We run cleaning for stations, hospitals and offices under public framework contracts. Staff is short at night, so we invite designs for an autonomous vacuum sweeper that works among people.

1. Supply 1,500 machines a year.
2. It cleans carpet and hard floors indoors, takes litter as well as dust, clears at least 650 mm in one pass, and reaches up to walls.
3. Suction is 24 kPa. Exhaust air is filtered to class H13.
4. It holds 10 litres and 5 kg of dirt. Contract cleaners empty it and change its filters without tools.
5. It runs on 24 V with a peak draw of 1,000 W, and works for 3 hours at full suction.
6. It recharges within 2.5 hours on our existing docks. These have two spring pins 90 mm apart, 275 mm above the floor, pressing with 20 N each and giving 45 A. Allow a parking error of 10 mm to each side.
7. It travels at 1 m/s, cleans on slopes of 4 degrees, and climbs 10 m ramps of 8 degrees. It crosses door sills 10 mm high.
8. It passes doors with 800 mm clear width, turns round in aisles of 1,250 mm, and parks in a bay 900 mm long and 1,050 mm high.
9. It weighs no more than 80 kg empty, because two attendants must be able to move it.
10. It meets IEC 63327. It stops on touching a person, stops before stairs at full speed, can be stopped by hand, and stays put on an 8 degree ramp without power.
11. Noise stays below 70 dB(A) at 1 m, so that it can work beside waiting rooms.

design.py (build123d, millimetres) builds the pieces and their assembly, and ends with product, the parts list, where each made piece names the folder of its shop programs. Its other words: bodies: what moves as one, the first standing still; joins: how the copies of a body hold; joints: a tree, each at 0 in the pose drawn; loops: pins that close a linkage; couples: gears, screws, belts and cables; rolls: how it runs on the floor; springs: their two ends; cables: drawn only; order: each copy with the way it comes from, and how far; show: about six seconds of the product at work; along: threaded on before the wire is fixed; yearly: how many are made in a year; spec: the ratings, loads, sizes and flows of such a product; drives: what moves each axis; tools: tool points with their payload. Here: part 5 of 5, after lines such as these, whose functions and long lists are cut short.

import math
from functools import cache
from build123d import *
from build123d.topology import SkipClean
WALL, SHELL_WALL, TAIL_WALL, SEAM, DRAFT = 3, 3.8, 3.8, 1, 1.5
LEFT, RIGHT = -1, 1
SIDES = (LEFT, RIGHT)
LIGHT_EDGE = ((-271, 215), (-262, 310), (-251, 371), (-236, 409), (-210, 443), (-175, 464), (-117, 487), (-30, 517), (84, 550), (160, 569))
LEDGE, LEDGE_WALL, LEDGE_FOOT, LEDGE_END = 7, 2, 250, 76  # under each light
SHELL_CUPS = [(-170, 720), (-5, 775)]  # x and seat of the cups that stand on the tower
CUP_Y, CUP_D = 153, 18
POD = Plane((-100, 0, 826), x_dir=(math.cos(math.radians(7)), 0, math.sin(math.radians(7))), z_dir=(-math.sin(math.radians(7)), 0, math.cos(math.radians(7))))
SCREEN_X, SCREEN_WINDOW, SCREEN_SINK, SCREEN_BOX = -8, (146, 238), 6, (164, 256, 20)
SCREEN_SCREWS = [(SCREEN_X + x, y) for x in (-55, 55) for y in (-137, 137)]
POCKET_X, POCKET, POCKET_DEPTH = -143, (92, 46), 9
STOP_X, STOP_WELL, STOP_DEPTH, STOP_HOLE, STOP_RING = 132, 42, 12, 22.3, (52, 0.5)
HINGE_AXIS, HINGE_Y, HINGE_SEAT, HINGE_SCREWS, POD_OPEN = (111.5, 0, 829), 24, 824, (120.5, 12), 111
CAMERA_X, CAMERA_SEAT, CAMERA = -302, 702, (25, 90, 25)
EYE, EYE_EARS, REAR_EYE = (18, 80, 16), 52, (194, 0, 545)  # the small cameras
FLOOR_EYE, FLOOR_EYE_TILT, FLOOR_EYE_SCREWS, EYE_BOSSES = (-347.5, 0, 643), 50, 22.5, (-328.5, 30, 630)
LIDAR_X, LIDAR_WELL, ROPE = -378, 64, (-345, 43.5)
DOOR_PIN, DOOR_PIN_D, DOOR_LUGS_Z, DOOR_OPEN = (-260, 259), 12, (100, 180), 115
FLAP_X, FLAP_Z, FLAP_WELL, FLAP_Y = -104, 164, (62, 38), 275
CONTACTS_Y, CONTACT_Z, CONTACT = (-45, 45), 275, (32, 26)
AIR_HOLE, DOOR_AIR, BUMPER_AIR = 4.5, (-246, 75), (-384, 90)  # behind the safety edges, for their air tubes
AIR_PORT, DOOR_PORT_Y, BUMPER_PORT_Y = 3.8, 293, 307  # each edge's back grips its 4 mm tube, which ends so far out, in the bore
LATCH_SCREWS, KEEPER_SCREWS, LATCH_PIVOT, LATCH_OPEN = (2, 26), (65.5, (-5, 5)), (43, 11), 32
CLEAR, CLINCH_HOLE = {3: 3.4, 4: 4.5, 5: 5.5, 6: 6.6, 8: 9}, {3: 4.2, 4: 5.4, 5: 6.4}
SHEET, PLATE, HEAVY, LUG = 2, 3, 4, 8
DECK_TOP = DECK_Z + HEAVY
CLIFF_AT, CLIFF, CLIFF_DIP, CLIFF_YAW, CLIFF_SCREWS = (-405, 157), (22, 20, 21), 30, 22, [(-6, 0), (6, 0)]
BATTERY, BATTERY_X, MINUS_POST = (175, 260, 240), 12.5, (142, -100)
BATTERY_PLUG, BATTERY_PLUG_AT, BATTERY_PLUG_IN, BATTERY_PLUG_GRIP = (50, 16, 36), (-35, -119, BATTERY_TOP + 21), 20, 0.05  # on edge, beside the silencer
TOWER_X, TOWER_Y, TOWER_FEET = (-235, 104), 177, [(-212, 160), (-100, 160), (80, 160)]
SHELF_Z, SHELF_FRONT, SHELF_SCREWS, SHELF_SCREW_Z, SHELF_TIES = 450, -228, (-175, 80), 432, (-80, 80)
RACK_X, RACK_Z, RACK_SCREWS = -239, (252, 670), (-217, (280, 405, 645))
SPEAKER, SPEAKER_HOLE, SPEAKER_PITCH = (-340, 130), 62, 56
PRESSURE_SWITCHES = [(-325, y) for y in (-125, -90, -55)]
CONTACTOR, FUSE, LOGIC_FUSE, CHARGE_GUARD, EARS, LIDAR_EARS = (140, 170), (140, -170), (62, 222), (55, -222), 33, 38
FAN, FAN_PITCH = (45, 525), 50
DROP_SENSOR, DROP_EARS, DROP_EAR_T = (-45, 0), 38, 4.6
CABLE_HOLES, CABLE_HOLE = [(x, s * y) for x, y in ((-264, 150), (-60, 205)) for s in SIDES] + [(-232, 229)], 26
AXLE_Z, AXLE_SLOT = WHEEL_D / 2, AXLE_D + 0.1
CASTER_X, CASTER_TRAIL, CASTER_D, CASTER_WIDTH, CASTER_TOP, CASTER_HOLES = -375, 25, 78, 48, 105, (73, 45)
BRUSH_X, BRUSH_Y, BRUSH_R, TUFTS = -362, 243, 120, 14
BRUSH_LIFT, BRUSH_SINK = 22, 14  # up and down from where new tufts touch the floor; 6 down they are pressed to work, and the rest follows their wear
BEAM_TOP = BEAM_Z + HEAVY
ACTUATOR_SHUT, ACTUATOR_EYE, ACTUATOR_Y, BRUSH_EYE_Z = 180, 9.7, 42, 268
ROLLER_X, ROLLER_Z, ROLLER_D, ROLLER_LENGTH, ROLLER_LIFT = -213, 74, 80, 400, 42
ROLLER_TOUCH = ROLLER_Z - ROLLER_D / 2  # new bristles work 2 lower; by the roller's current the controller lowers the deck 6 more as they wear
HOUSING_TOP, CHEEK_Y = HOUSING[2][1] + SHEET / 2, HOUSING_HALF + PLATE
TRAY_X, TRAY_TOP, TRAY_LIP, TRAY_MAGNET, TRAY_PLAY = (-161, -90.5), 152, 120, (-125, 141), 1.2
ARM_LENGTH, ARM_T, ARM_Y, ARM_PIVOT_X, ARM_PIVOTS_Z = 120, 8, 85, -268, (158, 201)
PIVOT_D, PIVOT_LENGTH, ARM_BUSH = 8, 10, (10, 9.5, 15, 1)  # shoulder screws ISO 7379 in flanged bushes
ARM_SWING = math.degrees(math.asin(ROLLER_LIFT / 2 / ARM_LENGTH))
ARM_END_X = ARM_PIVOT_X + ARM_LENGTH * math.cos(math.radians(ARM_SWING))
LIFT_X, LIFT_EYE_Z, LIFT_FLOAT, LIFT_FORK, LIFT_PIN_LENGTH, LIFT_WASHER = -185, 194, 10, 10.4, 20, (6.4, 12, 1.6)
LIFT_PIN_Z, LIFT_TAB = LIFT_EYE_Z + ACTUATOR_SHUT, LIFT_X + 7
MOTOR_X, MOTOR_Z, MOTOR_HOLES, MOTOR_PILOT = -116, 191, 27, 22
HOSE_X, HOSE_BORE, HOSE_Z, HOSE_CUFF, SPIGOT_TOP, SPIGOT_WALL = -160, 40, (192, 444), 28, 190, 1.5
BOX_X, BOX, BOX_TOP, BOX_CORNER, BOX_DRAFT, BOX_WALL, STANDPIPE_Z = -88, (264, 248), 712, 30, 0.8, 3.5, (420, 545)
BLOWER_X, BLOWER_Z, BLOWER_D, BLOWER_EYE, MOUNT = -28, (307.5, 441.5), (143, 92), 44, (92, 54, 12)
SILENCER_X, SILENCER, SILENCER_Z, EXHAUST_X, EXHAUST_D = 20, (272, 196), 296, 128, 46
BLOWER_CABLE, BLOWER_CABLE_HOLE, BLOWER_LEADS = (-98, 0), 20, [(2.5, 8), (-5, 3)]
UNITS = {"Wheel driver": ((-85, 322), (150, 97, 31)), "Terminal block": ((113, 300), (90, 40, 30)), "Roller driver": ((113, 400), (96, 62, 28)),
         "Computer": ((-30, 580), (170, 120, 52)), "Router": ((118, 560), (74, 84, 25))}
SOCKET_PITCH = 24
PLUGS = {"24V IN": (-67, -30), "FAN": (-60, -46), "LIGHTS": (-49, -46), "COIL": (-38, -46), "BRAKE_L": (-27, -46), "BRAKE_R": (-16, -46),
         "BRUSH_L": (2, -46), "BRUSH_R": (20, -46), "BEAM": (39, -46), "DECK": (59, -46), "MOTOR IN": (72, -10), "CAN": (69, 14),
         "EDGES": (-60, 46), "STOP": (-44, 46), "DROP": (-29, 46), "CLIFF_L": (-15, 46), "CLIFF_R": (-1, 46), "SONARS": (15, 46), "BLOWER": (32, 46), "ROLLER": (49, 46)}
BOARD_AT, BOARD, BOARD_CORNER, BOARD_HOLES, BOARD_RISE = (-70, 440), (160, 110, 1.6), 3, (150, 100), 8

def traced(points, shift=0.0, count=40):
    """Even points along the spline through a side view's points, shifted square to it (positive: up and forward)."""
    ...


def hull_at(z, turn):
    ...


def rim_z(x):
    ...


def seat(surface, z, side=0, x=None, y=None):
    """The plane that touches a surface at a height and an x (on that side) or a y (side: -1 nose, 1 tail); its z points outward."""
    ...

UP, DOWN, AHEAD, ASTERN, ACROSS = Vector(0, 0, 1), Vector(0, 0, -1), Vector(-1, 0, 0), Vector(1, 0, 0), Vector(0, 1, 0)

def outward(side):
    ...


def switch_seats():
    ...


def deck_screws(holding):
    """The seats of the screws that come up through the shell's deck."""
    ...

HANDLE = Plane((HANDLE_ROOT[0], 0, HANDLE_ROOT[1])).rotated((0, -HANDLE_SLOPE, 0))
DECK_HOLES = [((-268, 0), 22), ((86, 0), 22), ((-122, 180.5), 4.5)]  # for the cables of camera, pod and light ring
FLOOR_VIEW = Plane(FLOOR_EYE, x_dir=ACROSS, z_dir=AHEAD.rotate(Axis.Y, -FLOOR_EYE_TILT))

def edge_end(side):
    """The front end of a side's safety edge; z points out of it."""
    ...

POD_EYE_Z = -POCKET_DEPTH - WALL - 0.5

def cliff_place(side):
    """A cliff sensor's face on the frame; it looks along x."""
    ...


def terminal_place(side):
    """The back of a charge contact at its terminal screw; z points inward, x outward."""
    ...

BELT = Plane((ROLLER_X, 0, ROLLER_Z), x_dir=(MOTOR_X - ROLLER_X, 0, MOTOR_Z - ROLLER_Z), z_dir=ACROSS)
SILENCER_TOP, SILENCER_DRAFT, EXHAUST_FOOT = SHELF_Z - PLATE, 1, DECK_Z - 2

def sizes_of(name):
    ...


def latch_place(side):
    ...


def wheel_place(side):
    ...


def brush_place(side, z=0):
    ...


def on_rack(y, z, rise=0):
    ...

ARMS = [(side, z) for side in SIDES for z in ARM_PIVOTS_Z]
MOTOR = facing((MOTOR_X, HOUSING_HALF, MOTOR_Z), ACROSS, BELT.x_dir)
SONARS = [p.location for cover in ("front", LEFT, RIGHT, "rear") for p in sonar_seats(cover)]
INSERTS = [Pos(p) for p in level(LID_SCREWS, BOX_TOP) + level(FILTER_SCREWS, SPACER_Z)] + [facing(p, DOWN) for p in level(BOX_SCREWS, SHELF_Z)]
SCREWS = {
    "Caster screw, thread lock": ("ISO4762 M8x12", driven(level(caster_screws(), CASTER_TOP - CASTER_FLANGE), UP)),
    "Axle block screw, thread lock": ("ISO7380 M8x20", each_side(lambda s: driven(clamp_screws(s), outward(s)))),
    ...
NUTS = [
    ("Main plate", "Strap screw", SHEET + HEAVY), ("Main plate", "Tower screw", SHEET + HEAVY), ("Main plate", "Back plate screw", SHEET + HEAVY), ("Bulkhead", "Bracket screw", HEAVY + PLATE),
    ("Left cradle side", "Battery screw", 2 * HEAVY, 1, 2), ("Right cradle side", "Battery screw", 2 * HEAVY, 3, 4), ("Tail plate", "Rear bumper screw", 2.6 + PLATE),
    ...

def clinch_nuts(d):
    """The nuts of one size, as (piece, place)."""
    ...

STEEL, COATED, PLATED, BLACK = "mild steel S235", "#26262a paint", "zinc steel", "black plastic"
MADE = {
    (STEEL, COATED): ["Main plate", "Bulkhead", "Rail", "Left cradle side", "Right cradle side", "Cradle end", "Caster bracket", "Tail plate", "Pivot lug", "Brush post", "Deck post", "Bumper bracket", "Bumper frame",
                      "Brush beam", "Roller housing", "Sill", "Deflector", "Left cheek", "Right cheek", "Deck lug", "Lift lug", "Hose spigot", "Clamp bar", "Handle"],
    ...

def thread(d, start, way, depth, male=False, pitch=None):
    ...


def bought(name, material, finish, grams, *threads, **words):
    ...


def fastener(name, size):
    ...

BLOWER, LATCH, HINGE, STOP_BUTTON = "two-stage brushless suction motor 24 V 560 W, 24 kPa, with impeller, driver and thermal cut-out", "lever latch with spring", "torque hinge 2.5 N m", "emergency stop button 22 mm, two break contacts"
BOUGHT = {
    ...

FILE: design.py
    "Switch nut": bought("panel nut M19x1", "brass", "nickel", 4, thread(19, (0, 0, 0), UP, 3, pitch=1)),
    "Front safety edge": bought("air-wave safety edge, front", "rubber EPDM", "#242426 rubber", 160),
    "Left safety edge": bought("air-wave safety edge, left", "rubber EPDM", "#242426 rubber", 60),
    "Right safety edge": bought("air-wave safety edge, right", "rubber EPDM", "#242426 rubber", 60),
    "Edge plug": bought("end plug for a safety edge", "PA6", "grey plastic", 1),
    "Sonar": bought("ultrasonic sensor head 5 V in a rubber sleeve", "rubber", "#202022 plastic", 9),

    "Small camera": bought("depth camera 5 V 2 W, USB 3", "aluminium", BLACK, 55),
    "Floor camera": bought("depth camera 5 V 2 W, USB 3, 87 x 58 degrees", "aluminium", BLACK, 55, *(thread(3, (s * FLOOR_EYE_SCREWS, 0, -EYE[0]), UP, 6) for s in SIDES)),
    "Front camera": bought("depth camera 5 V 3 W, USB 3", "aluminium", "#1c1c1e plastic", 75, *(thread(3, (0, p.Y, 0), UP, 6) for p in deck_screws("camera"))),
    "Touchscreen": bought("touchscreen 10.1 inch, 24 V 8 W", "glass", "#9a9cc4 plastic", 750),
    "Stop ring": bought("self-adhesive yellow legend ring", "PC", "#e8d020 plastic", 2),
    "Stop button": bought(STOP_BUTTON, "PA6", "#d8222e plastic", 30, thread(22, (0, 0, 0), DOWN, 16, True, 1.5)),
    "Stop contacts": bought("contact block with ring nut for the stop button", "PA6", BLACK, 45, thread(22, (0, 0, 0), DOWN, 14, pitch=1.5)),
    "Hinge base": bought(HINGE, "stainless steel 304", COATED, 28),
    "Hinge leaf": bought(HINGE, "stainless steel 304", COATED, 24),
    "Grip": bought("grip sleeve for 25 mm tube", "foam", "#38383a rubber", 35),
    **{f"Clinch nut M{d}": {"bought": f"CLINCH M{d}"} for d in CLINCH_HOLE},
    "Standoff": {"bought": f"STANDOFF M3x{BOARD_RISE}"},
}


def one(*names):
    return [f"{name}-1" for name in names]


def nth(name, *numbers):
    return [f"{name}-{n}" for n in numbers]


def every(name, count=None):
    return nth(name, *range(1, 1 + (count or len(SCREWS[name][1]))))


def of_side(side, *names, each=1):
    return [copy for name in names for copy in every(name, 2 * each)[each * (side == RIGHT):][:each]]


HAND = {LEFT: "left", RIGHT: "right"}
ARM_NAMES = [f"{HAND[side]} {height} arm" for side in SIDES for height in ("lower", "upper")]


def nuts_in(piece):
    return [f"Clinch nut M{d}-{k}" for d in CLINCH_HOLE for k, (holder, _) in enumerate(clinch_nuts(d), 1) if holder == piece]


def handed(side, name):
    return f"{HAND[side].title()} {name}-1"


BODIES = {
    "frame": one("Main plate"),
    "caster fork": one("Caster fork"),
    "caster wheel": one("Caster wheel"),
    "brush beam": one("Brush beam", "Rope eye, thread lock") + every("Linear bush", 2) + every("Brush gearmotor", 2) + every("Bush screw, thread lock") + every("Gearbox screw, thread lock"),
    "brush rod": one("Brush actuator rod"),
    **{name: nth("Arm", k) + nth("Arm bush", 2 * k - 1, 2 * k) for k, name in enumerate(ARM_NAMES, 1)},
    "deck": one("Roller housing", "Sill", "Deflector", "Sealing strip", "Ramp strip", "Left cheek", "Right cheek", "Hose spigot", "Idler plate", "Roller motor", "Belt", "Belt guard", "Hose cuff", "Hose clip", "Lift pin", "Lift washer", "Lift nut")
            + nuts_in("Roller housing") + nuts_in("Left cheek")
            + [copy for name in ("Deck lug", "Lift lug", "Clamp bar", "Bearing block") for copy in every(name, 2)] + every("Deck pivot, thread lock", 4) + every("Bearing outer ring", 4)
            + [copy for name in ("Strip screw, thread lock", "Bearing block screw, thread lock", "Motor screw, thread lock", "Guard screw, nylon patch", "Idler screw") for copy in every(name)],
    "deck actuator": one("Deck actuator"),
    "deck rod": one("Deck actuator rod"),
    "roller": one("Roller brush", "Idler shaft", "Drive shaft", "Roller pulley", "Pulley set screw, thread lock") + every("Bearing inner ring", 4) + every("Bearing spacer", 2) + every("Shaft washer", 2) + every("Shaft screw, thread lock"),
    "roller rotor": one("Roller motor rotor", "Motor pulley", "Pinion set screw, thread lock"),
    "tray": one("Debris tray", "Tray magnet"),
    "impeller": one("Impeller"),
    "pod": one("Pod", "Touchscreen", "Stop ring", "Stop button", "Stop contacts") + every("Hinge leaf", 2) + every("Pod screw") + ["Small camera-2"] + nth("Camera screw", 3, 4),
    **{f"{HAND[s]} wheel": of_side(s, "Hub rotor", "Tyre", "Brake disc") for s in SIDES},
    **{f"{HAND[s]} brush": of_side(s, "Brush shaft", "Brush arbor", "Brush hub", "Bristles", "Arbor set screw, thread lock") + of_side(s, "Brush screw, thread lock", each=2) for s in SIDES},
    **{f"{HAND[s]} door": [handed(s, "door"), handed(s, "safety edge")] + of_side(s, "Latch base", "Edge plug") + of_side(s, "Latch screw", each=2) + one("Charge socket", "Socket nut", "Socket flap") * (s == RIGHT) for s in SIDES},
    **{f"{HAND[s]} latch": of_side(s, "Latch lever") for s in SIDES},
}


def joined(how, first, *others):
    return [[first, other, how] for other in others]


JOINS = [
    # MIG stitch and fillet welds
    *joined("weld", "Main plate-1", *one("Bulkhead", "Left cradle side", "Right cradle side", "Brush post", "Deck post"), *every("Cradle end", 2)),
    *[join for rail in every("Rail", 2) for join in joined("weld", rail, *one("Main plate", "Bulkhead", "Caster bracket", "Cradle end"))],
    *joined("weld", "Bulkhead-1", "Caster bracket-1", *every("Pivot lug", 2)),
    *[join for s in SIDES for join in joined("weld", handed(s, "cradle side"), *every("Cradle end", 2))], ["Cradle end-2", "Tail plate-1", "weld"],
    *joined("weld", "Roller housing-1", *one("Sill", "Left cheek", "Right cheek", "Hose spigot"), *every("Deck lug", 2), *every("Lift lug", 2)),
    *joined("weld", "Sill-1", *one("Left cheek", "Right cheek")), *joined("weld", "Deflector-1", *one("Left cheek", "Right cheek")),
    *[join for piece in dict.fromkeys(row[0] for row in NUTS) for join in joined("press", *one(piece), *nuts_in(piece))], *joined("press", "Rack-1", *every("Standoff", 4)),
    *[join for k in range(1, 5) for join in joined("press", f"Arm-{k}", *nth("Arm bush", 2 * k - 1, 2 * k))],
    *[join for s in SIDES for join in joined("press", *of_side(s, "Bearing block"), *of_side(s, "Bearing outer ring", each=2))],
    *joined("press", "Idler shaft-1", *nth("Bearing inner ring", 1, 2)), *joined("press", "Drive shaft-1", *nth("Bearing inner ring", 3, 4)),
    ["Debris tray-1", "Tray magnet-1", "press"], *joined("press", "Bag box-1", *every("Box insert", len(INSERTS)), "Bag elbow-1"),  # the inserts are set in hot
    ["Bag elbow-1", "Dust bag-1", "press"], ["Battery-1", "Battery plug-1", "press"],
    *[[*of_side(s, "Battery strap", "Battery pad"), "glue"] for s in SIDES],
    ["Bag box-1", "Lid gasket-1", "glue"], *joined("glue", "Silencer-1", *every("Foam pad", 2), "Blower mount-1"), *joined("glue", "Blower-1", *every("Blower mount", 2)),
    ["Silencer-1", "Silencer grommet-1", "press"], ["Hose cuff-1", "Hose spigot-1", "press"], ["Hose cuff-1", "Hose clip-1", "clamp"], *joined("clamp", "Suction hose-1", "Hose clip-2", "Bag box-1"),
    *[join for s in SIDES for join in (
        [handed(s, "panel"), handed(s, "flank lens"), "glue"], ["Rear cover-1", handed(s, "tail lens"), "glue"], [handed(s, "flank lens"), handed(s, "LED strip"), "glue"],
        [*of_side(s, "Stay grommet", "Panel stud"), "snap"], [handed(s, "ring lens"), "Ring LED strip-1", "glue"],
        [handed(s, "door"), handed(s, "safety edge"), "glue"], [handed(s, "safety edge"), *of_side(s, "Edge plug"), "press"], [handed(s, "handle root"), *of_side(s, "Handle spigot"), "glue"])],
    ["Front bumper-1", "Front safety edge-1", "glue"],  # LED strips, safety edges, foam and the stop's ring are self-adhesive
    ["Handle-1", "Grip-1", "glue"], ["Pod-1", "Stop ring-1", "glue"],
    ["Right door-1", "Socket flap-1", "snap"],
    *joined("press", "Front panel-1", *nth("Sonar", 1, 2, 3, 4)), *joined("press", "Left panel-1", *nth("Sonar", 5, 6)), *joined("press", "Right panel-1", *nth("Sonar", 7, 8)),
    *joined("press", "Rear cover-1", *nth("Sonar", 9, 10, 11, 12)),
]


def joint(name, on, at, axis, moves=None, type="hinge", **words):
    return {"name": name, "type": type, "on": on, "moves": moves or name, "at": list(Vector(at)), "axis": list(Vector(axis)), **words}


def arm_point(k, x, rise=0):
    side, z = ARMS[k]
    return [x, side * (ARM_Y + PIVOT_LENGTH / 2), z + rise]


JOINTS = [
    *[joint(f"{HAND[s]} wheel", "frame", wheel_place(s).position, -ACROSS) for s in SIDES],
    joint("caster swivel", "frame", (CASTER_X, 0, CASTER_TOP - 12), UP, "caster fork"),
    joint("caster wheel", "caster fork", (CASTER_X + CASTER_TRAIL, 0, CASTER_D / 2), -ACROSS),
    joint("brush lift", "frame", (*ROPE, BRUSH_EYE_Z), UP, "brush rod", "slide", range=[-BRUSH_SINK, BRUSH_LIFT]),
    joint("brush beam", "frame", (BRUSH_X, 0, BEAM_TOP), UP, type="slide", range=[-BRUSH_SINK, BRUSH_LIFT]),
    *[joint(f"{HAND[s]} brush", "brush beam", brush_place(s, BEAM_TOP).position, UP * s) for s in SIDES],
    joint("deck actuator", "frame", (LIFT_X, ACTUATOR_Y, LIFT_PIN_Z), ACROSS, range=[-1, 1]),
    joint("roller lift", "deck actuator", (LIFT_X, ACTUATOR_Y, LIFT_EYE_Z), DOWN, "deck rod", "slide", range=[0, ROLLER_LIFT]),
    *[joint(name, "frame", arm_point(k, ARM_PIVOT_X), ACROSS, range=[0, round(2 * ARM_SWING, 2)]) for k, name in enumerate(ARM_NAMES)],
    joint("deck", ARM_NAMES[0], arm_point(0, ARM_END_X, ROLLER_LIFT / 2), -ACROSS, range=[0, round(2 * ARM_SWING, 2)]),
    joint("roller", "deck", (ROLLER_X, 0, ROLLER_Z), -ACROSS),
    joint("roller motor", "deck", MOTOR.position, -ACROSS, "roller rotor"),
    joint("blower", "frame", (BLOWER_X, 0, BLOWER_Z[0] + 40), UP, "impeller"),
    joint("pod", "frame", HINGE_AXIS, ACROSS, range=[0, POD_OPEN], holds_by=one("Hinge base", "Hinge leaf")),
    *[joint(f"{HAND[s]} door", "frame", (DOOR_PIN[0], s * DOOR_PIN[1], DOOR_LUGS_Z[0]), UP * s, range=[0, DOOR_OPEN], after={f"{HAND[s]} latch": LATCH_OPEN}) for s in SIDES],
    *[joint(f"{HAND[s]} latch", f"{HAND[s]} door", latch_place(s).position, DOWN * s, range=[0, LATCH_OPEN], holds_by=of_side(s, "Latch base", "Latch lever")) for s in SIDES],
    joint("tray", "deck", (sum(TRAY_X) / 2, 0, TRAY_LIP), -ACROSS, type="slide", range=[0, 2 * CHEEK_Y + 10], comes_out=True, after={"left latch": LATCH_OPEN, "left door": DOOR_OPEN}),
]
LOOPS = [{"between": [name, "deck"], "at": arm_point(k, ARM_END_X, ROLLER_LIFT / 2), "axis": list(ACROSS)} for k, name in enumerate(ARM_NAMES) if k] + [
    {"between": ["deck rod", "deck"], "at": [LIFT_X, ACTUATOR_Y, LIFT_EYE_Z], "axis": list(ACROSS)}]  # the deck hangs on this pin by the tops of two slots, and can ride up in them
# Each wheel's brake shuts when its coil loses power. On 8 degrees 96 kg ask 5.4 N m of each; from 1 m/s they stop the robot in 0.3 m. The touchscreen lifts them for pushing.
# The two actuators have no brake of their own: their screws lock themselves.
DRIVES = [
    *[{"joint": f"{HAND[s]} wheel", "by": of_side(s, "Hub stator", "Hub rotor"), "rated": 5, "peak": 12, "speed": 696, "brake": True} for s in SIDES],
    *[{"joint": f"{HAND[s]} brush", "by": of_side(s, "Brush gearmotor", "Brush shaft"), "rated": 1, "peak": 2.5, "speed": 720} for s in SIDES],
    {"joint": "brush lift", "by": one("Brush actuator", "Brush actuator rod"), "rated": 200, "peak": 300, "speed": 14, "brake": True},
    {"joint": "roller lift", "by": one("Deck actuator", "Deck actuator rod"), "rated": 400, "peak": 500, "speed": 10, "brake": True},
    {"joint": "roller motor", "by": one("Roller motor", "Roller motor rotor"), "rated": 0.76, "peak": 1.5, "speed": 15000},
    {"joint": "blower", "by": one("Blower", "Impeller"), "rated": 0.2, "peak": 0.3, "speed": 120000},
]


# ---------------------------------------------------------------- cables
PLUG_BACK, POST_TOP = Vector(BATTERY_PLUG_AT) + ASTERN * BATTERY_PLUG[0], Vector(*MINUS_POST, DECK_TOP + 30)


def cable(d, colour, *way):
    """A cable from corner to corner, with round bends. A name in its way says which body carries the corners after it."""
    body, corners = "frame", []
    for item in way:
        if isinstance(item, str):
            body = item
        else:
            corners.append((body, Vector(item)))
    legs = [b - a for (_, a), (_, b) in zip(corners, corners[1:])]
    rooms = [leg.length * (0.9 if k in (0, len(legs) - 1) else 0.48) for k, leg in enumerate(legs)]
    points = [(*corners[0], legs[0])]
    for k, (body, corner) in enumerate(corners[1:-1]):
        reach = min(4 * d, rooms[k], rooms[k + 1])
        points += [(body, corner - legs[k].normalized() * reach, legs[k]), (body, corner + legs[k + 1].normalized() * reach, legs[k + 1])]
    points.append((*corners[-1], legs[-1]))
    return {"d": d, "finish": f"{colour} rubber", "through": [[body, [round(c, 1) for c in p], [round(c, 3) for c in heading.normalized()]] for body, p, heading in points]}


def plug(name, pin=0):
    """A plug of the control board; pin moves along it."""
    x, y = PLUGS[name]
    return (on_rack(*BOARD_AT, BOARD_RISE - SHEET + BOARD[2]) * Pos(x + pin, y)).position


def port(unit, k, edge=DOWN):
    """A socket of a unit on the rack, counted from the middle toward the right."""
    (y, z), (_, high, deep) = UNITS[unit]
    return Vector(RACK_X - deep / 2 + 2, y + k * SOCKET_PITCH, z) + edge * (high / 2 - 1)


def terminal(k, row):
    """One of the six ways of the terminal block, in its upper (1) or lower (-1) row."""
    (y, z), (_, _, deep) = UNITS["Terminal block"]
    return Vector(RACK_X - deep + 5, y + (k - 3.5) * SOCKET_PITCH / 2, z + 12 * row)


def guard(i, k):
    """The outer side of one of the charge guard's four studs."""
    return Vector(CHARGE_GUARD[0] + 22 * i, CHARGE_GUARD[1] + 11 * k, DECK_TOP + 37)


def behind(n, pin, depth=0):
    """A point on or behind the back of an ultrasonic head."""
    head = Plane(SONARS[n - 1])
    return head.origin - head.z_dir * (16 + depth) + UP * 3 * pin


def on_pod(*point):
    return POD.from_local_coords(point)


def in_light(side, x):
    """The back of a flank's LED strip."""
    x, z = min(traced(LIGHT_EDGE, LEDGE + 6, 36), key=lambda p: abs(p[0] - x))
    return seat(hull_at, z, side, x=x).offset(-WALL - 2).origin


# Rails. The battery (24 V, 100 Ah) feeds, through its plug, the 60 A fuse and then the main switch; all returns meet on the minus post. Dock (45 A) and charging socket (30 A) reach that fuse through the charge guard.
#   Motor rail, 24 V 60 A, behind the contactor, with a fuse to each branch: wheel driver (2 x 15 A), roller driver (17 A), blower with its own driver (24 A), the control board's four bridges (MOTOR IN, 11 A).
#   Logic rail, 24 V 15 A, behind the logic fuse and the key switch: control board (24V IN, 3 A), computer with screen, cameras and loudspeaker (2.5 A), router, lidar.
#   5 V 2 A and 3.3 V 0.3 A are made on the control board: ultrasonic heads, controller, inertial sensor, CAN.
# The wheel motors, their Hall sensors and encoders hang on the wheel driver (CAN), the roller motor and its sensors on the roller driver (plug ROLLER, which returns its current).
# The control board has a current-limited bridge for each side brush (BRUSH_L, BRUSH_R, 3.3 A at most, measured) and each lift (BEAM, DECK, 2.1 A at most, with position feedback).
# It switches FAN, LIGHTS, the wheels' brakes (BRAKE_L, BRAKE_R, 0.4 A each) and the contactor's COIL, precharges the motor rail, and measures that rail to find a welded contact.
# Its inputs are the safety edges' pressure switches (EDGES), CLIFF_L, CLIFF_R, DROP, SONARS and STOP.
# The stop button cuts all eight drives twice, past the controller: its first contact feeds the contactor's coil, the precharge and the brakes;
# its second holds on the bridges' supply switch and the enable inputs of the wheel, roller and blower drivers.
# Battery, switch and dock leads have one core; each other cable carries all the cores of its unit. Cable ties and most lugs are left out.
CABLES = [
    {"d": 2, "finish": "stainless steel", "through": [["brush rod", [*ROPE, BRUSH_EYE_Z - 8], list(DOWN)], ["brush beam", [*ROPE, BEAM_TOP + 16], list(DOWN)]]},  # lifting rope
    *[cable(2, "black", (SHELL_CUPS[0][0], s * (CUP_Y + 3), SHELL_CUPS[0][1] + 8), (SHELL_CUPS[0][0], s * CUP_Y, 760), (60, s * 142, 819), (60, s * 128, 819), "pod",
            on_pod(-20, s * 137, -26), on_pod(SCREEN_SCREWS[0][0], s * 137, -26), on_pod(SCREEN_SCREWS[0][0], s * 137, -18.4)) for s in SIDES],  # coated steel ropes that catch the open pod
    cable(8, "red", PLUG_BACK + UP * 9, (50, -119, 319), (85, -145, 350), (125, -150, 330), (FUSE[0] - 3, FUSE[1] + 17, DECK_TOP + 34)),  # battery's plug to fuse, with slack to draw it
    cable(8, "black", PLUG_BACK + DOWN * 9, (45, -119, 301), (80, -130, 325), (115, -125, 310), POST_TOP + (-4, -3, 0)),  # battery's plug to the minus post
    cable(8, "red", (FUSE[0], FUSE[1] - 17, DECK_TOP + 34), (140, -187, 330), (192, -120, 345), (205, -10, 358), (205, 31.5, 358)),  # fuse to main switch
    cable(8, "red", (203, 48, 358), (203, 95, 358), (172, 150, 358), (140, 157, 345), (CONTACTOR[0], CONTACTOR[1] - 13, DECK_TOP + 64)),  # main switch to contactor
    cable(8, "red", (CONTACTOR[0], CONTACTOR[1] + 13, DECK_TOP + 64), (140, 183, 344), (20, 200, 312),
          (-298, 200, 312), (-298, 143, 312), terminal(6, 1)),  # contactor to the motors' rail
    cable(8, "black", POST_TOP + (-3, 4, 0), (159, -55, 286), (159, 108, 288), (30, 142, 306), (30, 200, 295),
          (-298, 200, 288), (-298, 143, 288), terminal(6, -1)),  # minus post to the terminal block
    cable(8, "red", (terminal_place(LEFT) * Pos(22, 0, 3.5)).position, (205, -135, CONTACT_Z), (166, -145, 280), (166, -205, 280), (120, -233, 280), guard(1, -1)),  # plus contact of the dock
    cable(8, "red", guard(1, 1), (106, -211, 276), (FUSE[0] - 5, FUSE[1] - 19, 272)),  # charge guard to fuse
    cable(6, "black", guard(-1, 1) + (5, 5, 0), (42, -190, 296), (42, -160, 296), (110, -150, 262), POST_TOP + (0, -5, -4)),  # charge guard to the minus post
    cable(8, "black", (terminal_place(RIGHT) * Pos(22, 0, 3.5)).position, (211, 142, CONTACT_Z), (159, 142, 262), (159, -70, 262), POST_TOP + (3, 4, 0)),  # minus contact of the dock
    cable(8, "black", terminal(1, -1), (-300, 83, 288), (-300, 83, 336), (-252.5, 36, 336),
          (-252.5, 36, 248), (-252.5, -37, 248), port("Wheel driver", 2)),  # wheel driver's supply
    cable(6, "black", (0, -183, AXLE_Z + 13), (0, -183, 140), (-12, -172, 182), (-60, -208, 195), (-60, -208, 236),
          (-60, -208, 292), (-252.5, -208, 252), (-252.5, -133, 252), port("Wheel driver", -2)),  # left wheel
    cable(6, "black", (0, 183, AXLE_Z + 13), (0, 183, 140), (-10, 172, 182), (-54, 210, 195), (-55, 210, 260), (-278, 210, 260),
          (-278, 110, 258), (-245, 60, 255), (-243, -60, 255), (-252.5, -109, 248), port("Wheel driver", -1)),  # right wheel
    cable(3, "grey", (6, -183, AXLE_Z + 11), (6, -183, 140), (-6, -172, 186), (-66, -210, 198), (-66, -210, 280),
          (-288, -200, 280), (-288, -43, 280), (-288, -43, 394), plug("BRAKE_L")),  # left brake
    cable(3, "grey", (6, 183, AXLE_Z + 13), (6, 183, 140), (-6, 172, 186), (-62, 212, 198), (-62, 212, 254), (-284, 212, 254),
          (-284, 110, 266), (-288, -54, 266), (-288, -54, 394), plug("BRAKE_R")),  # right brake
    cable(6, "black", terminal(4, 1), (-292, 119, 312), (-292, 119, 350), (-251, 113, 350), port("Roller driver", 0)),  # roller driver's supply
    cable(7, "black", "deck", (MOTOR_X + 29, 150, MOTOR_Z), (-24, 150, MOTOR_Z), "frame", (-18, 191, 214), (-65, 200, 218), (-65, 200, 270),
          (-251, 215, 270), (-251, 215, 455), (-251, 137, 455), port("Roller driver", 1, UP)),  # roller motor, with a loop for the deck's travel
    cable(8, "black", (BLOWER_X - 43, 2.5, 366), (BLOWER_CABLE[0], 2.5, 366), (BLOWER_CABLE[0], 2.5, 262),
          (-98, 104, 268), (-98, 188, 330), (-322, 188, 330), (-322, 131, 288), terminal(5, -1)),  # blower's supply
    cable(8, "black", "right door", (FLAP_X - 7, 264, FLAP_Z), (-239, 264, FLAP_Z), (-239, 264, 110), "frame", (-239, 213, 110), (-239, 213, 170), (-232, 229, 215), (-232, 229, 324),
          (-15, 236, 324), (-15, 168, 326), (-87, 140, 286), (-87, -140, 286), (-15, -180, 284), (-15, -233, 284), guard(-1, -1)),  # charging socket
    cable(4, "black", "brush beam", (BRUSH_X, -146, BEAM_TOP + 18), (BRUSH_X, -118, BEAM_TOP + 18), (-336, -112, BEAM_TOP + 26), "frame", (-308, -130, 172), (-260, -130, 172),
          (-260, -156, 260), (-276, -72, 260), (-276, -72, 394), plug("BRUSH_L")),  # left brush
    cable(4, "black", "brush beam", (BRUSH_X, 146, BEAM_TOP + 18), (BRUSH_X, 118, BEAM_TOP + 18), (-336, 112, BEAM_TOP + 26), "frame", (-308, 130, 172), (-260, 130, 172), (-260, 156, 172),
          (-260, 156, 248), (-260, 20, 248), (-280, -90, 262), (-280, -90, 394), plug("BRUSH_R")),  # right brush
    *[cable(3, "grey", (cliff_place(s) * Pos(-CLIFF[0] / 2, 0, -10)).position, (-380, s * 147, 92), (-320, s * 138, 92), (-320, s * 136, 176), (-272, s * 136, 176), (-258, s * 146, 200), (-258, s * 146, 250),
            (-294, s * 100, 300), (-294, -62 - 7 * s, 486), plug(name)) for s, name in zip(SIDES, ("CLIFF_L", "CLIFF_R"))],  # cliff sensors
    cable(4, "grey", (BUMPER_AIR[0], -BUMPER_PORT_Y, BUMPER_AIR[1]), (BUMPER_AIR[0], -283, BUMPER_AIR[1]), (-322, -280, 92), (-318, -268, 150), (-304, -232, 164), (-304, -141, 166),
          (-268, -144, 170), (-268, -144, 256), (-296, -90, 284), (-325, -90, 284), (*PRESSURE_SWITCHES[1], DECK_TOP + 24)),  # air tube of the front safety edge
    cable(4, "grey", "left door", (DOOR_AIR[0], -DOOR_PORT_Y, DOOR_AIR[1]), (DOOR_AIR[0], -238, DOOR_AIR[1]), "frame", (-270, -232, 130), (-270, -153, 150),
          (-270, -153, 256), (-296, -135, 284), (-325, -125, 284), (*PRESSURE_SWITCHES[0], DECK_TOP + 24)),  # air tube of the left safety edge
    cable(4, "grey", "right door", (DOOR_AIR[0], DOOR_PORT_Y, DOOR_AIR[1]), (DOOR_AIR[0], 238, DOOR_AIR[1]), "frame", (-270, 232, 130), (-270, 146, 150),
          (-270, 146, 270), (-268, 44, 276), (-325, -55, 308), (*PRESSURE_SWITCHES[2], DECK_TOP + 24)),  # air tube of the right safety edge
    cable(3, "red", (CONTACTOR[0] - 5, CONTACTOR[1] - 13, 302), (112, 160, 302), (112, 222, 290), (LOGIC_FUSE[0] + 22, LOGIC_FUSE[1], DECK_TOP + 29)),  # contactor's inlet to logic fuse
    cable(3, "red", (LOGIC_FUSE[0] - 17, LOGIC_FUSE[1], DECK_TOP + 34), (45, 222, 350), (150, 186, 410), (186, 130, 430), (186, 86, 440), (186, 86, 460)),  # logic fuse to key switch
    cable(3, "red", (183.5, 86, 466), (172, 86, 466), (172, 184, 444), (-276, 184, 444), (-276, 131, 312), terminal(5, 1)),  # key switch to the logic rail
    cable(4, "red", terminal(1, 1), (-288, 83, 312), (-288, 83, 410), (-288, -1, 410), plug("24V IN")),  # control board's supply
    cable(5, "red", terminal(4, -1), (-288, 119, 288), (-288, 100, 378), (-288, -142, 378), (-288, -142, 430), plug("MOTOR IN")),  # the bridges' supply
    cable(4, "red", terminal(2, 1), (-292, 95, 312), (-292, 30, 312), (-263, 30, 312), port("Computer", 2.5)),  # computer's supply
    cable(3, "red", terminal(3, 1), (-276, 107, 312), (-276, 107, 508), (-249.5, 130, 508), port("Router", 0.5)),  # router's supply
    cable(3, "red", terminal(2, -1), (-292, 95, 288), (-292, 95, 252), (-292, 12, 252), (-292, 12, 272), (LIDAR_X + 30, 12, 272)),  # lidar's supply
    cable(5, "blue", (LIDAR_X, 0, DECK_TOP + 42), (LIDAR_X, 0, 315), (-335, 0, 360), (-335, 0, 504), (-263, 6, 504), port("Computer", 1.5)),  # lidar's Ethernet
    cable(5, "blue", port("Router", -0.5, UP), (-249.5, 106, 656), (-263, 30, 656), port("Computer", 2.5, UP)),  # router's Ethernet
    cable(5, "black", "pod", on_pod(SCREEN_X + 82, -30, -16), on_pod(104, -44, -16), on_pod(186, -44, -12), on_pod(190, -6, -14),
          "frame", (88, -4, 790), (88, -140, 700), (-263, -138, 686), (-263, -90, 686), port("Computer", -2.5, UP)),  # touchscreen
    cable(4, "black", "pod", on_pod(POCKET_X + 8, 20, POD_EYE_Z - 17), on_pod(-110, 20, -31), on_pod(90, 44, -31), on_pod(190, 44, -11),
          on_pod(191, 10, -13), "frame", (89, 3, 790), (89, 140, 700), (-263, 140, 688), (-263, 6, 688), port("Computer", 1.5, UP)),  # upward camera
    cable(4, "yellow", "pod", on_pod(STOP_X + 15, 2, -20), on_pod(183, 2, -18), "frame", (81, 2, 790), (81, 2, 696),
          (81, -144, 696), (-260, -144, 696), (-300, -144, 494), (-300, -26, 486), plug("STOP")),  # stop button
    cable(4, "black", (CAMERA_X + 12.5, 0, 714), (DECK_HOLES[0][0][0], 0, 714),
          (DECK_HOLES[0][0][0], 0, 690), (-263, -18, 652), port("Computer", 0.5, UP)),  # front camera
    cable(4, "black", FLOOR_VIEW.from_local_coords((-EYE[1] / 2, 0, -EYE[0] / 2)), (-338, -58, 648), (-302, -58, 648),
          (-292, -42, 668), (-263, -42, 668), port("Computer", -0.5, UP)),  # floor camera
    cable(4, "black", Vector(REAR_EYE) + AHEAD * EYE[0], (160, 0, 545), (68, -172, 545),
          (68, -172, 680), (-236, -172, 680), (-263, -66, 680), port("Computer", -1.5, UP)),  # rear camera
    cable(3, "grey", (*SPEAKER, DECK_TOP + 30), (-340, 130, 508), (-340, -18, 508), (-263, -18, 508), port("Computer", 0.5)),  # loudspeaker
    cable(3, "violet", plug("CAN", -2), (-256, -137, 454), (-263, -90, 508), port("Computer", -2.5)),  # CAN to the computer
    cable(3, "violet", plug("CAN", 2), (-276, -141, 454), (-276, -85, 376), (-276, -85, 262), (-252.5, -85, 262), port("Wheel driver", 0)),  # CAN and enable to the wheel driver
    cable(3, "violet", PLUG_BACK, (35, -119, 310), (35, -148, 310), (-10, -146, 266), (-80, -145, 262), (-110, -135, 248), (-236, -120, 248), (-252.5, -61, 248), port("Wheel driver", 1)),  # CAN to the battery
    cable(4, "black", (ROPE[0], ROPE[1] - 15, 440), (-345, -109, 440), (-310, -109, 394), plug("BEAM")),  # brush actuator
    cable(4, "black", "deck actuator", (LIFT_X, ACTUATOR_Y + 15, 345), (LIFT_X, 100, 345), "frame", (LIFT_X, 130, 360),
          (-185, 184, 360), (-298, 184, 384), (-298, -129, 386), (-275, -129, 394), plug("DECK")),  # deck actuator
    cable(4, "grey", (FAN[0] - 30, TOWER_Y + 12, FAN[1] - 12), (-48, 189, 513), (-258, 189, 436), (-258, 30, 436), (-268, -10, 394), plug("FAN")),  # fan
    cable(3, "grey", (CONTACTOR[0] - 20, CONTACTOR[1] - 10, 272), (108, 160, 272), (108, 184, 272),
          (-276, 184, 272), (-276, -32, 272), (-276, -32, 394), plug("COIL")),  # contactor's coil
    cable(3, "grey", (BLOWER_X - 46, -5, 366), (BLOWER_CABLE[0], -5, 366), (BLOWER_CABLE[0], -5, 278), (-98, -184, 280),
          (-98, -184, 436), (-258, -184, 436), (-268, -102, 450), (-268, -102, 486), plug("BLOWER")),  # blower's speed
    cable(3, "grey", port("Roller driver", -1, UP), (-251, 89, 470), (-251, -20, 470), (-272, -100, 470), (-272, -119, 486), plug("ROLLER")),  # roller's speed
    cable(3, "grey", (DROP_SENSOR[0] + 20, -15, 39), (-8, -15, 39), (-8, -158, 39), (-16, -145.5, 70), (-56, -145.5, 70), (-56, -150, 100),
          (-56, -200, 236), (-56, -200, 272), (-280, -200, 272), (-280, -41, 272), (-280, -41, 486), plug("DROP")),  # drop sensor
    cable(2, "grey", (PRESSURE_SWITCHES[0][0] + 14, PRESSURE_SWITCHES[0][1], 252), (-272, -125, 252),
          (-272, -6, 252), (-272, -6, 440), (-256, -6, 486), plug("EDGES", -3.75)),  # pressure switches
    cable(2, "grey", (PRESSURE_SWITCHES[1][0] + 14, PRESSURE_SWITCHES[1][1], 252), (-280, -90, 252),
          (-280, -9, 252), (-280, -9, 440), (-256, -9, 486), plug("EDGES", -1.25)),
    cable(2, "grey", (PRESSURE_SWITCHES[2][0] + 14, PRESSURE_SWITCHES[2][1], 252), (-284, -55, 252), (-256, -11, 486), plug("EDGES", 1.25)),
    cable(4, "white", in_light(LEFT, -265), (-272, -98, 380), (-272, -23, 394), plug("LIGHTS", 2)),  # left light
    cable(4, "white", in_light(RIGHT, -265), (-261, 205, 375), (-293, 190, 420), (-293, 20, 420), (-292, -19, 394), plug("LIGHTS", -2)),  # right light

    cable(4, "white", (*DECK_HOLES[2][0], rim_z(DECK_HOLES[2][0][0])), (*DECK_HOLES[2][0], 560),
          (-115, 225, 501), in_light(RIGHT, -122)),  # light ring, fed on from the right light
    cable(3, "grey", behind(4, 1), behind(4, 1, 12), (-284, 70, 400), (-284, 35, 398), (-312, -10, 400),
          (-312, -85, 420), (-312, -85, 486), plug("SONARS")),  # the ultrasonic heads' bus
    cable(3, "grey", behind(3, 1), behind(3, 1, 13), behind(2, 1, 13), behind(2, 1)),
    cable(3, "grey", behind(1, 1), behind(1, 1, 10), (-336, -184, 410), behind(5, 1, 10), behind(5, 1)),
    cable(3, "grey", behind(6, 1), behind(6, 1, 14), (-170, -250, 270), (90, -250, 264), (150, -218, 262), behind(9, 1, 14), behind(9, 1)),
    cable(3, "grey", behind(10, 1), behind(10, 1, 12), (180, -158, 300), (180, 158, 300), behind(11, 1, 12), behind(11, 1)),
    cable(3, "grey", behind(12, 1), behind(12, 1, 14), (150, 222, 256), (95, 246, 260), (-170, 250, 276), behind(8, 1, 14), behind(8, 1)),
    *[cable(3, "grey", behind(n, -1), behind(n, -1, 12), behind(n + 1, -1, 12), behind(n + 1, -1)) for n in range(1, len(SONARS), 2)],
]

def put(copies, way=UP, travel=60, **words):
    return {"put": copies, "from": list(Vector(way)), "travel": travel, **words}


def fitted(copies, *moves):
    return {"put": copies, "path": [list(Vector(move)) for move in moves]}


def group(name, *steps):
    return {"group": name, "steps": list(steps)}


def screwed(name, *numbers, travel=None):
    """The steps that drive a set of screws, or some of it: one step for each direction."""
    size, places = SCREWS[name]
    ways = {}
    for n in numbers or range(1, len(places) + 1):
        ways.setdefault(tuple(round(c, 4) + 0.0 for c in Plane(places[n - 1]).z_dir), []).append(f"{name}-{n}")
    return [put(copies, way, travel or sizes_of(size)[2] + 15) for way, copies in ways.items()]


def clinched(piece, way=UP, travel=60):
    """A piece of sheet gets its nuts on the press, and is then put in."""
    ways = {}
    for copy in nuts_in(piece):
        d, k = map(int, copy.rpartition("M")[2].split("-"))
        ways.setdefault(tuple(round(c, 4) + 0.0 for c in Plane(clinch_nuts(d)[k - 1][1]).z_dir), []).append(copy)
    return [group(piece.lower(), put(one(piece)), *[put(copies, out, 10) for out, copies in ways.items()]), put([f"@{piece.lower()}"], way, travel)]


def sonars(*numbers):
    return [put(nth("Sonar", n), Plane(SONARS[n - 1]).z_dir, 30) for n in numbers]


def roller_end(side, shaft):
    out, (inner, outer) = outward(side), [of_side(side, "Bearing outer ring", each=2)[k::2] + of_side(side, "Bearing inner ring", each=2)[k::2] for k in (0, 1)]
    return group(f"{HAND[side]} bearing", put(of_side(side, "Bearing block")), put(inner, -out, 20), put(of_side(side, "Bearing spacer"), out, 30), put(outer, out, 20), put(one(shaft), -out, 60))


ORDER = [
    group("deck",
          *clinched("Roller housing"), put(one("Sill"), DOWN), *clinched("Left cheek", -ACROSS), put(one("Deflector"), ACROSS, 440), put(one("Right cheek"), ACROSS), put(every("Deck lug", 2) + every("Lift lug", 2) + one("Hose spigot")),
          group("hose", put(one("Suction hose", "Hose cuff")), put(["Hose clip-1"], DOWN, 30), put(["Hose clip-2"], UP, 30)), put(["@hose"]),
          put(one("Deck actuator", "Deck actuator rod")), put(one("Lift pin"), -ACROSS, 40), put(one("Lift washer"), ACROSS, 20), put(one("Lift nut"), ACROSS, 20),
          fitted(one("Sealing strip", "Ramp strip"), AHEAD * 10, DOWN * 50), fitted(every("Clamp bar", 2), AHEAD * 10, DOWN * 50), *screwed("Strip screw, thread lock"),
          *[step for k, (s, z) in enumerate(ARMS, 1) for step in (
              group(ARM_NAMES[k - 1], put(nth("Arm", k)), put(nth("Arm bush", 2 * k - 1, 2 * k), outward(-s), 20)), put(["@" + ARM_NAMES[k - 1]], outward(s), 30), put(nth("Deck pivot, thread lock", k), outward(s), 40))],
          roller_end(RIGHT, "Drive shaft"), put(["@right bearing"], ACROSS), *screwed("Bearing block screw, thread lock", 4, 5, 6),
          fitted(one("Roller motor", "Roller motor rotor"), -ACROSS * 3, BELT.x_dir * 90), *screwed("Motor screw, thread lock"),
          put(one("Roller pulley", "Motor pulley"), ACROSS), *screwed("Pulley set screw, thread lock"), *screwed("Pinion set screw, thread lock"), put(["Shaft washer-2"], ACROSS), *screwed("Shaft screw, thread lock", 2),
          {"put": one("Belt"), "in_place": "wound"},  # it is slipped over the pulleys before the motor is drawn back in its slots
          put(one("Belt guard"), ACROSS), *screwed("Guard screw, nylon patch"),
          put(one("Roller brush"), -ACROSS, 440),
          group("idler", roller_end(LEFT, "Idler shaft"), put(["@left bearing"]), put(["Shaft washer-1"], -ACROSS), *screwed("Shaft screw, thread lock", 1), put(one("Idler plate"), ACROSS), *screwed("Bearing block screw, thread lock", 1, 2, 3)),
          put(["@idler"], -ACROSS), *screwed("Idler screw"),
          group("tray", put(one("Debris tray")), put(one("Tray magnet"), -ACROSS, 20)), put(["@tray"], -ACROSS, 440)),
    *clinched("Main plate"), *clinched("Bulkhead", DOWN), *clinched("Left cradle side", DOWN), *clinched("Right cradle side", DOWN),
    put(every("Cradle end", 2), DOWN, 200), *clinched("Tail plate", ASTERN, 120), put(every("Rail", 2), DOWN, 200),
    put(one("Caster bracket"), AHEAD, 170), put(every("Pivot lug", 2), ASTERN, 30), put(one("Brush post", "Deck post")),
    put(every("Plate grommet", len(CABLE_HOLES)), UP, 20), put(every("Bulkhead grommet", 2), AHEAD, 20),
    *[step for s in SIDES for step in (
        put(of_side(s, "Axle block"), outward(s)), put(of_side(s, "Hub stator", "Hub rotor", "Tyre", "Wheel brake", "Brake disc"), DOWN, 150), put(of_side(s, "Axle cap"), DOWN))],
    *screwed("Axle block screw, thread lock"), *screwed("Axle cap screw, thread lock"),
    put(one("Caster plate", "Caster fork", "Caster wheel"), DOWN), *[fitted(nth("Caster screw, thread lock", k, k + 2), DOWN * 13, outward(s) * 30, DOWN * 60) for k, s in enumerate(SIDES, 1)],
    fitted(one("Left chin", "Right chin"), DOWN * 3, AHEAD * 180), *screwed("Chin screw"),
    group("brush beam", put(one("Brush beam")), put(every("Linear bush", 2) + one("Rope eye, thread lock")), *screwed("Bush screw, thread lock"),
          *[put(of_side(s, "Brush gearmotor", "Brush shaft")) for s in SIDES], *screwed("Gearbox screw, thread lock"), put(every("Brush arbor", 2), DOWN), *screwed("Arbor set screw, thread lock"),
          put(every("Guide pin, thread lock", 2), UP, 80)),
    fitted(["@brush beam"], UP * 16, AHEAD * 140),  # the guide pins come in with the beam, and are driven through their holes in the main plate
    put(every("Bumper bracket", 2), AHEAD, 140), *screwed("Bracket screw"),
    put(one("Lidar", "Speaker", "Contactor", "Main fuse", "Logic fuse", "Charge guard", "Minus post") + every("Pressure switch", 3), UP, 80), *screwed("Floor screw"),
    put(one("Brush actuator", "Brush actuator rod"), AHEAD, 90), *screwed("Brush actuator screw, thread lock"),
    put(["@deck"], DOWN, 420), *[put(of_side(s, "Arm pivot, thread lock", each=2), outward(s), 40) for s in SIDES], put(one("Actuator pin, thread lock"), -ACROSS, 40),
    *[step for s in SIDES for step in (group(f"{HAND[s]} strap", put(of_side(s, "Battery strap")), put(of_side(s, "Battery pad"), DOWN)), put([f"@{HAND[s]} strap"]))], *screwed("Strap screw"),
    *clinched("Left tower side", UP, 560), *clinched("Right tower side", UP, 560),
    *screwed("Tower screw"), put(one("Cooling fan"), ACROSS), *screwed("Fan screw"),
    group("suction", *clinched("Shelf"),
          group("box", put(one("Bag box")), put(nth("Box insert", 1, 2, 3, 4), UP, 270), put(every("Box insert", len(INSERTS))[4:], DOWN), put(one("Lid gasket")),
                put(every("Filter spacer", 2), UP, 280)), put(["@box"]), *screwed("Box screw"),
          group("blower", put(one("Silencer")), put(one("Silencer grommet"), DOWN), put(every("Foam pad", 2), UP, 160), put(["Blower mount-1"], UP, 170), put(one("Blower", "Impeller"), UP, 160), put(["Blower mount-2"])),
          put(["@blower"], DOWN), *screwed("Silencer screw")),
    fitted(["@suction"], UP * 40, ASTERN * 480),  # its standpipe enters the hose; the upper clip is tightened from the front, before the rack goes on
    *screwed("Shelf screw"), *[put(of_side(s, name), outward(s)) for name in ("Panel stay", "Stay grommet") for s in SIDES], *screwed("Stay screw"),
    group("electronics", *clinched("Rack"), put(every("Standoff", 4), ASTERN), put(one("Control board", *UNITS), AHEAD),
          *screwed("Unit screw, thread lock"), *screwed("Board screw")),
    put(["@electronics"], AHEAD, 30), *screwed("Rack screw"),
    put(every("Door washer", 2), DOWN, 200), put(every("Door pin", 2), DOWN, 200), *screwed("Door pin screw, thread lock"),
    group("shell", put(one("Shell")), put(one("Rim")), *screwed("Rim screw"),
          put(one("Front camera")), *screwed("Front camera screw"), put(one("Camera hood")), *screwed("Hood screw")),
    put(["@shell"], UP, 600), *screwed("Shell screw", travel=60),
    group("light ring", put(one("Ring LED strip")), put(one("Left ring lens", "Right ring lens"))), put(["@light ring"]), *screwed("Lens screw"),
    *[step for s in SIDES for step in (
        group(f"{HAND[s]} root", put([handed(s, "handle root")]), put(of_side(s, "Handle spigot"), HANDLE.x_dir)), put([f"@{HAND[s]} root"], outward(s), 80))],
    *[fitted(of_side(s, "Root screw", each=2), outward(-s) * 75, DOWN * 180, ASTERN * 200) for s in SIDES],  # driven from between the tower's sides, through the open back
    group("back", *clinched("Back plate"), put(one("Contact block"), ASTERN), *screwed("Contact block screw"), put(every("Charge contact", 2), ASTERN), *screwed("Contact screw"),
          *screwed("Terminal screw"), *[put(every(name, 2), AHEAD, 20) for name in ("Cable lug", "Terminal washer", "Terminal nut")]),
    put(["@back"], ASTERN, 100), fitted(every("Back plate screw"), UP * 10, ASTERN * 120), *screwed("Shelf tie screw"),
    group("handle", put(one("Handle")), {"put": one("Grip"), "along": "Handle-1"}), put(["@handle"], HANDLE.x_dir), *screwed("Handle screw"),
    group("rear cover", put(one("Rear cover")), *sonars(9, 10, 11, 12), *[put([handed(s, "tail lens")], outward(s)) for s in SIDES]),
    put(["@rear cover"], ASTERN, 260), fitted(every("Rear cover screw"), DOWN * 50, ASTERN * 120), *screwed("Rear foot screw"), put(one("Rear bumper"), DOWN, 130), *screwed("Rear bumper screw"),
    group("battery", put(one("Battery floor")), put(one("Drop sensor"), DOWN), *screwed("Drop sensor screw"), put(one("Battery"))), put(["@battery"], DOWN, 300), *screwed("Battery screw"),
    fitted(one("Battery plug"), ASTERN * (BATTERY_PLUG_IN + 2), -ACROSS * 200),  # through the left tower side's window
    group("hatch", put(one("Rear hatch")), put(["Small camera-1"], AHEAD), *screwed("Camera screw", 1, 2),
          *[step for k, (name, p) in enumerate(zip(("Key switch", "Main switch"), switch_seats()), 1) for step in (put(one(name), p.z_dir), put(nth("Switch nut", k), -p.z_dir))]),
    put(["@hatch"], ASTERN, 110), *screwed("Hatch screw", travel=100),
    *[step for s in SIDES for step in (
        group(f"{HAND[s]} panel", put([handed(s, "panel")]), *sonars(*((5, 6) if s == LEFT else (7, 8))), put([handed(s, "flank lens")], outward(s)), put([handed(s, "LED strip")], outward(-s)),
              put(of_side(s, "Panel stud"), outward(-s))),
        put([f"@{HAND[s]} panel"], outward(s), 100))],
    *screwed("Side panel screw"), put(every("Panel clamp", 2), AHEAD, 180), *screwed("Toggle screw"),
    *[step for s in SIDES for step in (
        group(f"{HAND[s]} door", put([handed(s, "door")]), put([handed(s, "safety edge")], outward(s)), put(of_side(s, "Edge plug"), edge_end(s).z_dir, 15), put(of_side(s, "Latch base", "Latch lever"), outward(s)),
              *screwed("Latch screw", *((1, 2) if s == LEFT else (3, 4))), *[put(one("Charge socket"), ACROSS), put(one("Socket nut"), -ACROSS), put(one("Socket flap"), ACROSS)] * (s == RIGHT)),
        put([f"@{HAND[s]} door"], DOWN, 160, turn={"at": [DOOR_PIN[0], s * DOOR_PIN[1], 0], "axis": list(UP * s), "angle": 30}), put(of_side(s, "Door clip", each=2), outward(-s), 20))],
    *[put(of_side(s, "Latch keeper"), outward(s)) for s in SIDES], *screwed("Keeper screw"),
    put(one("HEPA filter", "Filter gasket"), UP, 400), put(one("Filter frame"), UP, 360), *screwed("Filter screw", travel=360),
    group("bag", put(one("Dust bag")), put(one("Bag elbow"), AHEAD, 120)), put(["@bag"], UP, 340), put(one("Box lid"), UP, 140), *screwed("Lid screw"),
    group("pod", put(one("Pod")), put(one("Touchscreen") + ["Small camera-2"], -POD.z_dir, 120), *[put(of_side(s, "Hinge base", "Hinge leaf"), -POD.z_dir) for s in SIDES],
          *screwed("Pod screw"), *screwed("Camera screw", 3, 4), put(one("Stop ring"), POD.z_dir), put(one("Stop button"), POD.z_dir), put(one("Stop contacts"), -POD.z_dir)),
    put(["@pod"], UP, 160), *screwed("Hinge screw"),
    group("front panel", put(one("Front panel")), *sonars(1, 2, 3, 4),
          group("floor camera", put(one("Camera bracket")), put(one("Floor camera"), FLOOR_VIEW.z_dir), *screwed("Floor camera screw")), put(["@floor camera"], ASTERN), *screwed("Camera screw", 5, 6)),
    fitted(["@front panel"], DOWN * 8, AHEAD * 160), *screwed("Front panel screw"),
    group("bumper", put(one("Bumper frame")), put(every("Cliff sensor", 2), DOWN), *screwed("Cliff sensor screw, nylon patch"),
          put(one("Front bumper"), UP, 140), *screwed("Corner screw"), put(one("Front safety edge"), AHEAD, 150)),
    put(["@bumper"], AHEAD, 200), *screwed("Frame screw, thread lock"), *screwed("Bumper screw"),
    *[put(of_side(s, "Brush hub", "Bristles"), DOWN) for s in SIDES], *screwed("Brush screw, thread lock"),
]

product = {
    "name": "Autonomous vacuum sweeper",
    "yearly": 1500,
    "pieces": {**{name: {"folder": name.lower().replace(" ", "_"), "material": material, "finish": finish} for (material, finish), names in MADE.items() for name in names},
               **BOUGHT, **{name: fastener(name, size) for name, (size, _) in SCREWS.items()}},
    "bodies": BODIES,
    "joins": JOINS,
    "joints": JOINTS,
    "loops": LOOPS,
    "couples": [{"follows": "roller", "drive": "roller motor", "between": one("Roller pulley", "Motor pulley"), "belt": "Belt-1"},
                {"follows": "brush beam", "drive": "brush lift", "ratio": 1, "cable": True}],  # the beam hangs on the rope, and rides up over what the brushes meet
    "springs": [{"copy": "Suction hose-1", "from": ["deck", [HOSE_X, 0, HOSE_Z[0]]], "to": ["frame", [HOSE_X, 0, HOSE_Z[1]]]}],  # held at both ends, it stretches on its wire with the deck
    "drives": DRIVES,
    "rolls": {"along": list(AHEAD), "wheels": [["left wheel", "Tyre-1"], ["right wheel", "Tyre-2"], ["caster wheel", "Caster wheel-1"]]},
    "tools": [{"on": "Bag box-1", "at": [BOX_X, 0, SHELF_Z + 150], "payload_kg": 5}],
    "cables": CABLES,
    "order": ORDER,
    "show": [{"move": {"brush lift": BRUSH_LIFT}, "seconds": 0.7}, {"light": True, "seconds": 0.3},
             {"move": {"brush lift": 0, "roller lift": ROLLER_TOUCH}, "seconds": 1},
             {"move": {"roll": 700, "left brush": 1080, "right brush": 1080, "roller motor": 5400, "blower": 7200}, "seconds": 3, "steady": True},
             {"move": {"brush lift": 0, "roller lift": 0, "pod": 65}, "seconds": 1.2}],
    "spec": {"grams": 80000, "size": [800, 720, 900], "volts": 24, "watts": 1000, "run_hours": 3,
             "flows": [{"of": "air", "bar": 0.24, "in": [HOSE_X, 0, HOUSING_TOP - 4], "out": [EXHAUST_X + 1, 0, EXHAUST_FOOT + 10], "bore": 30}]},
}
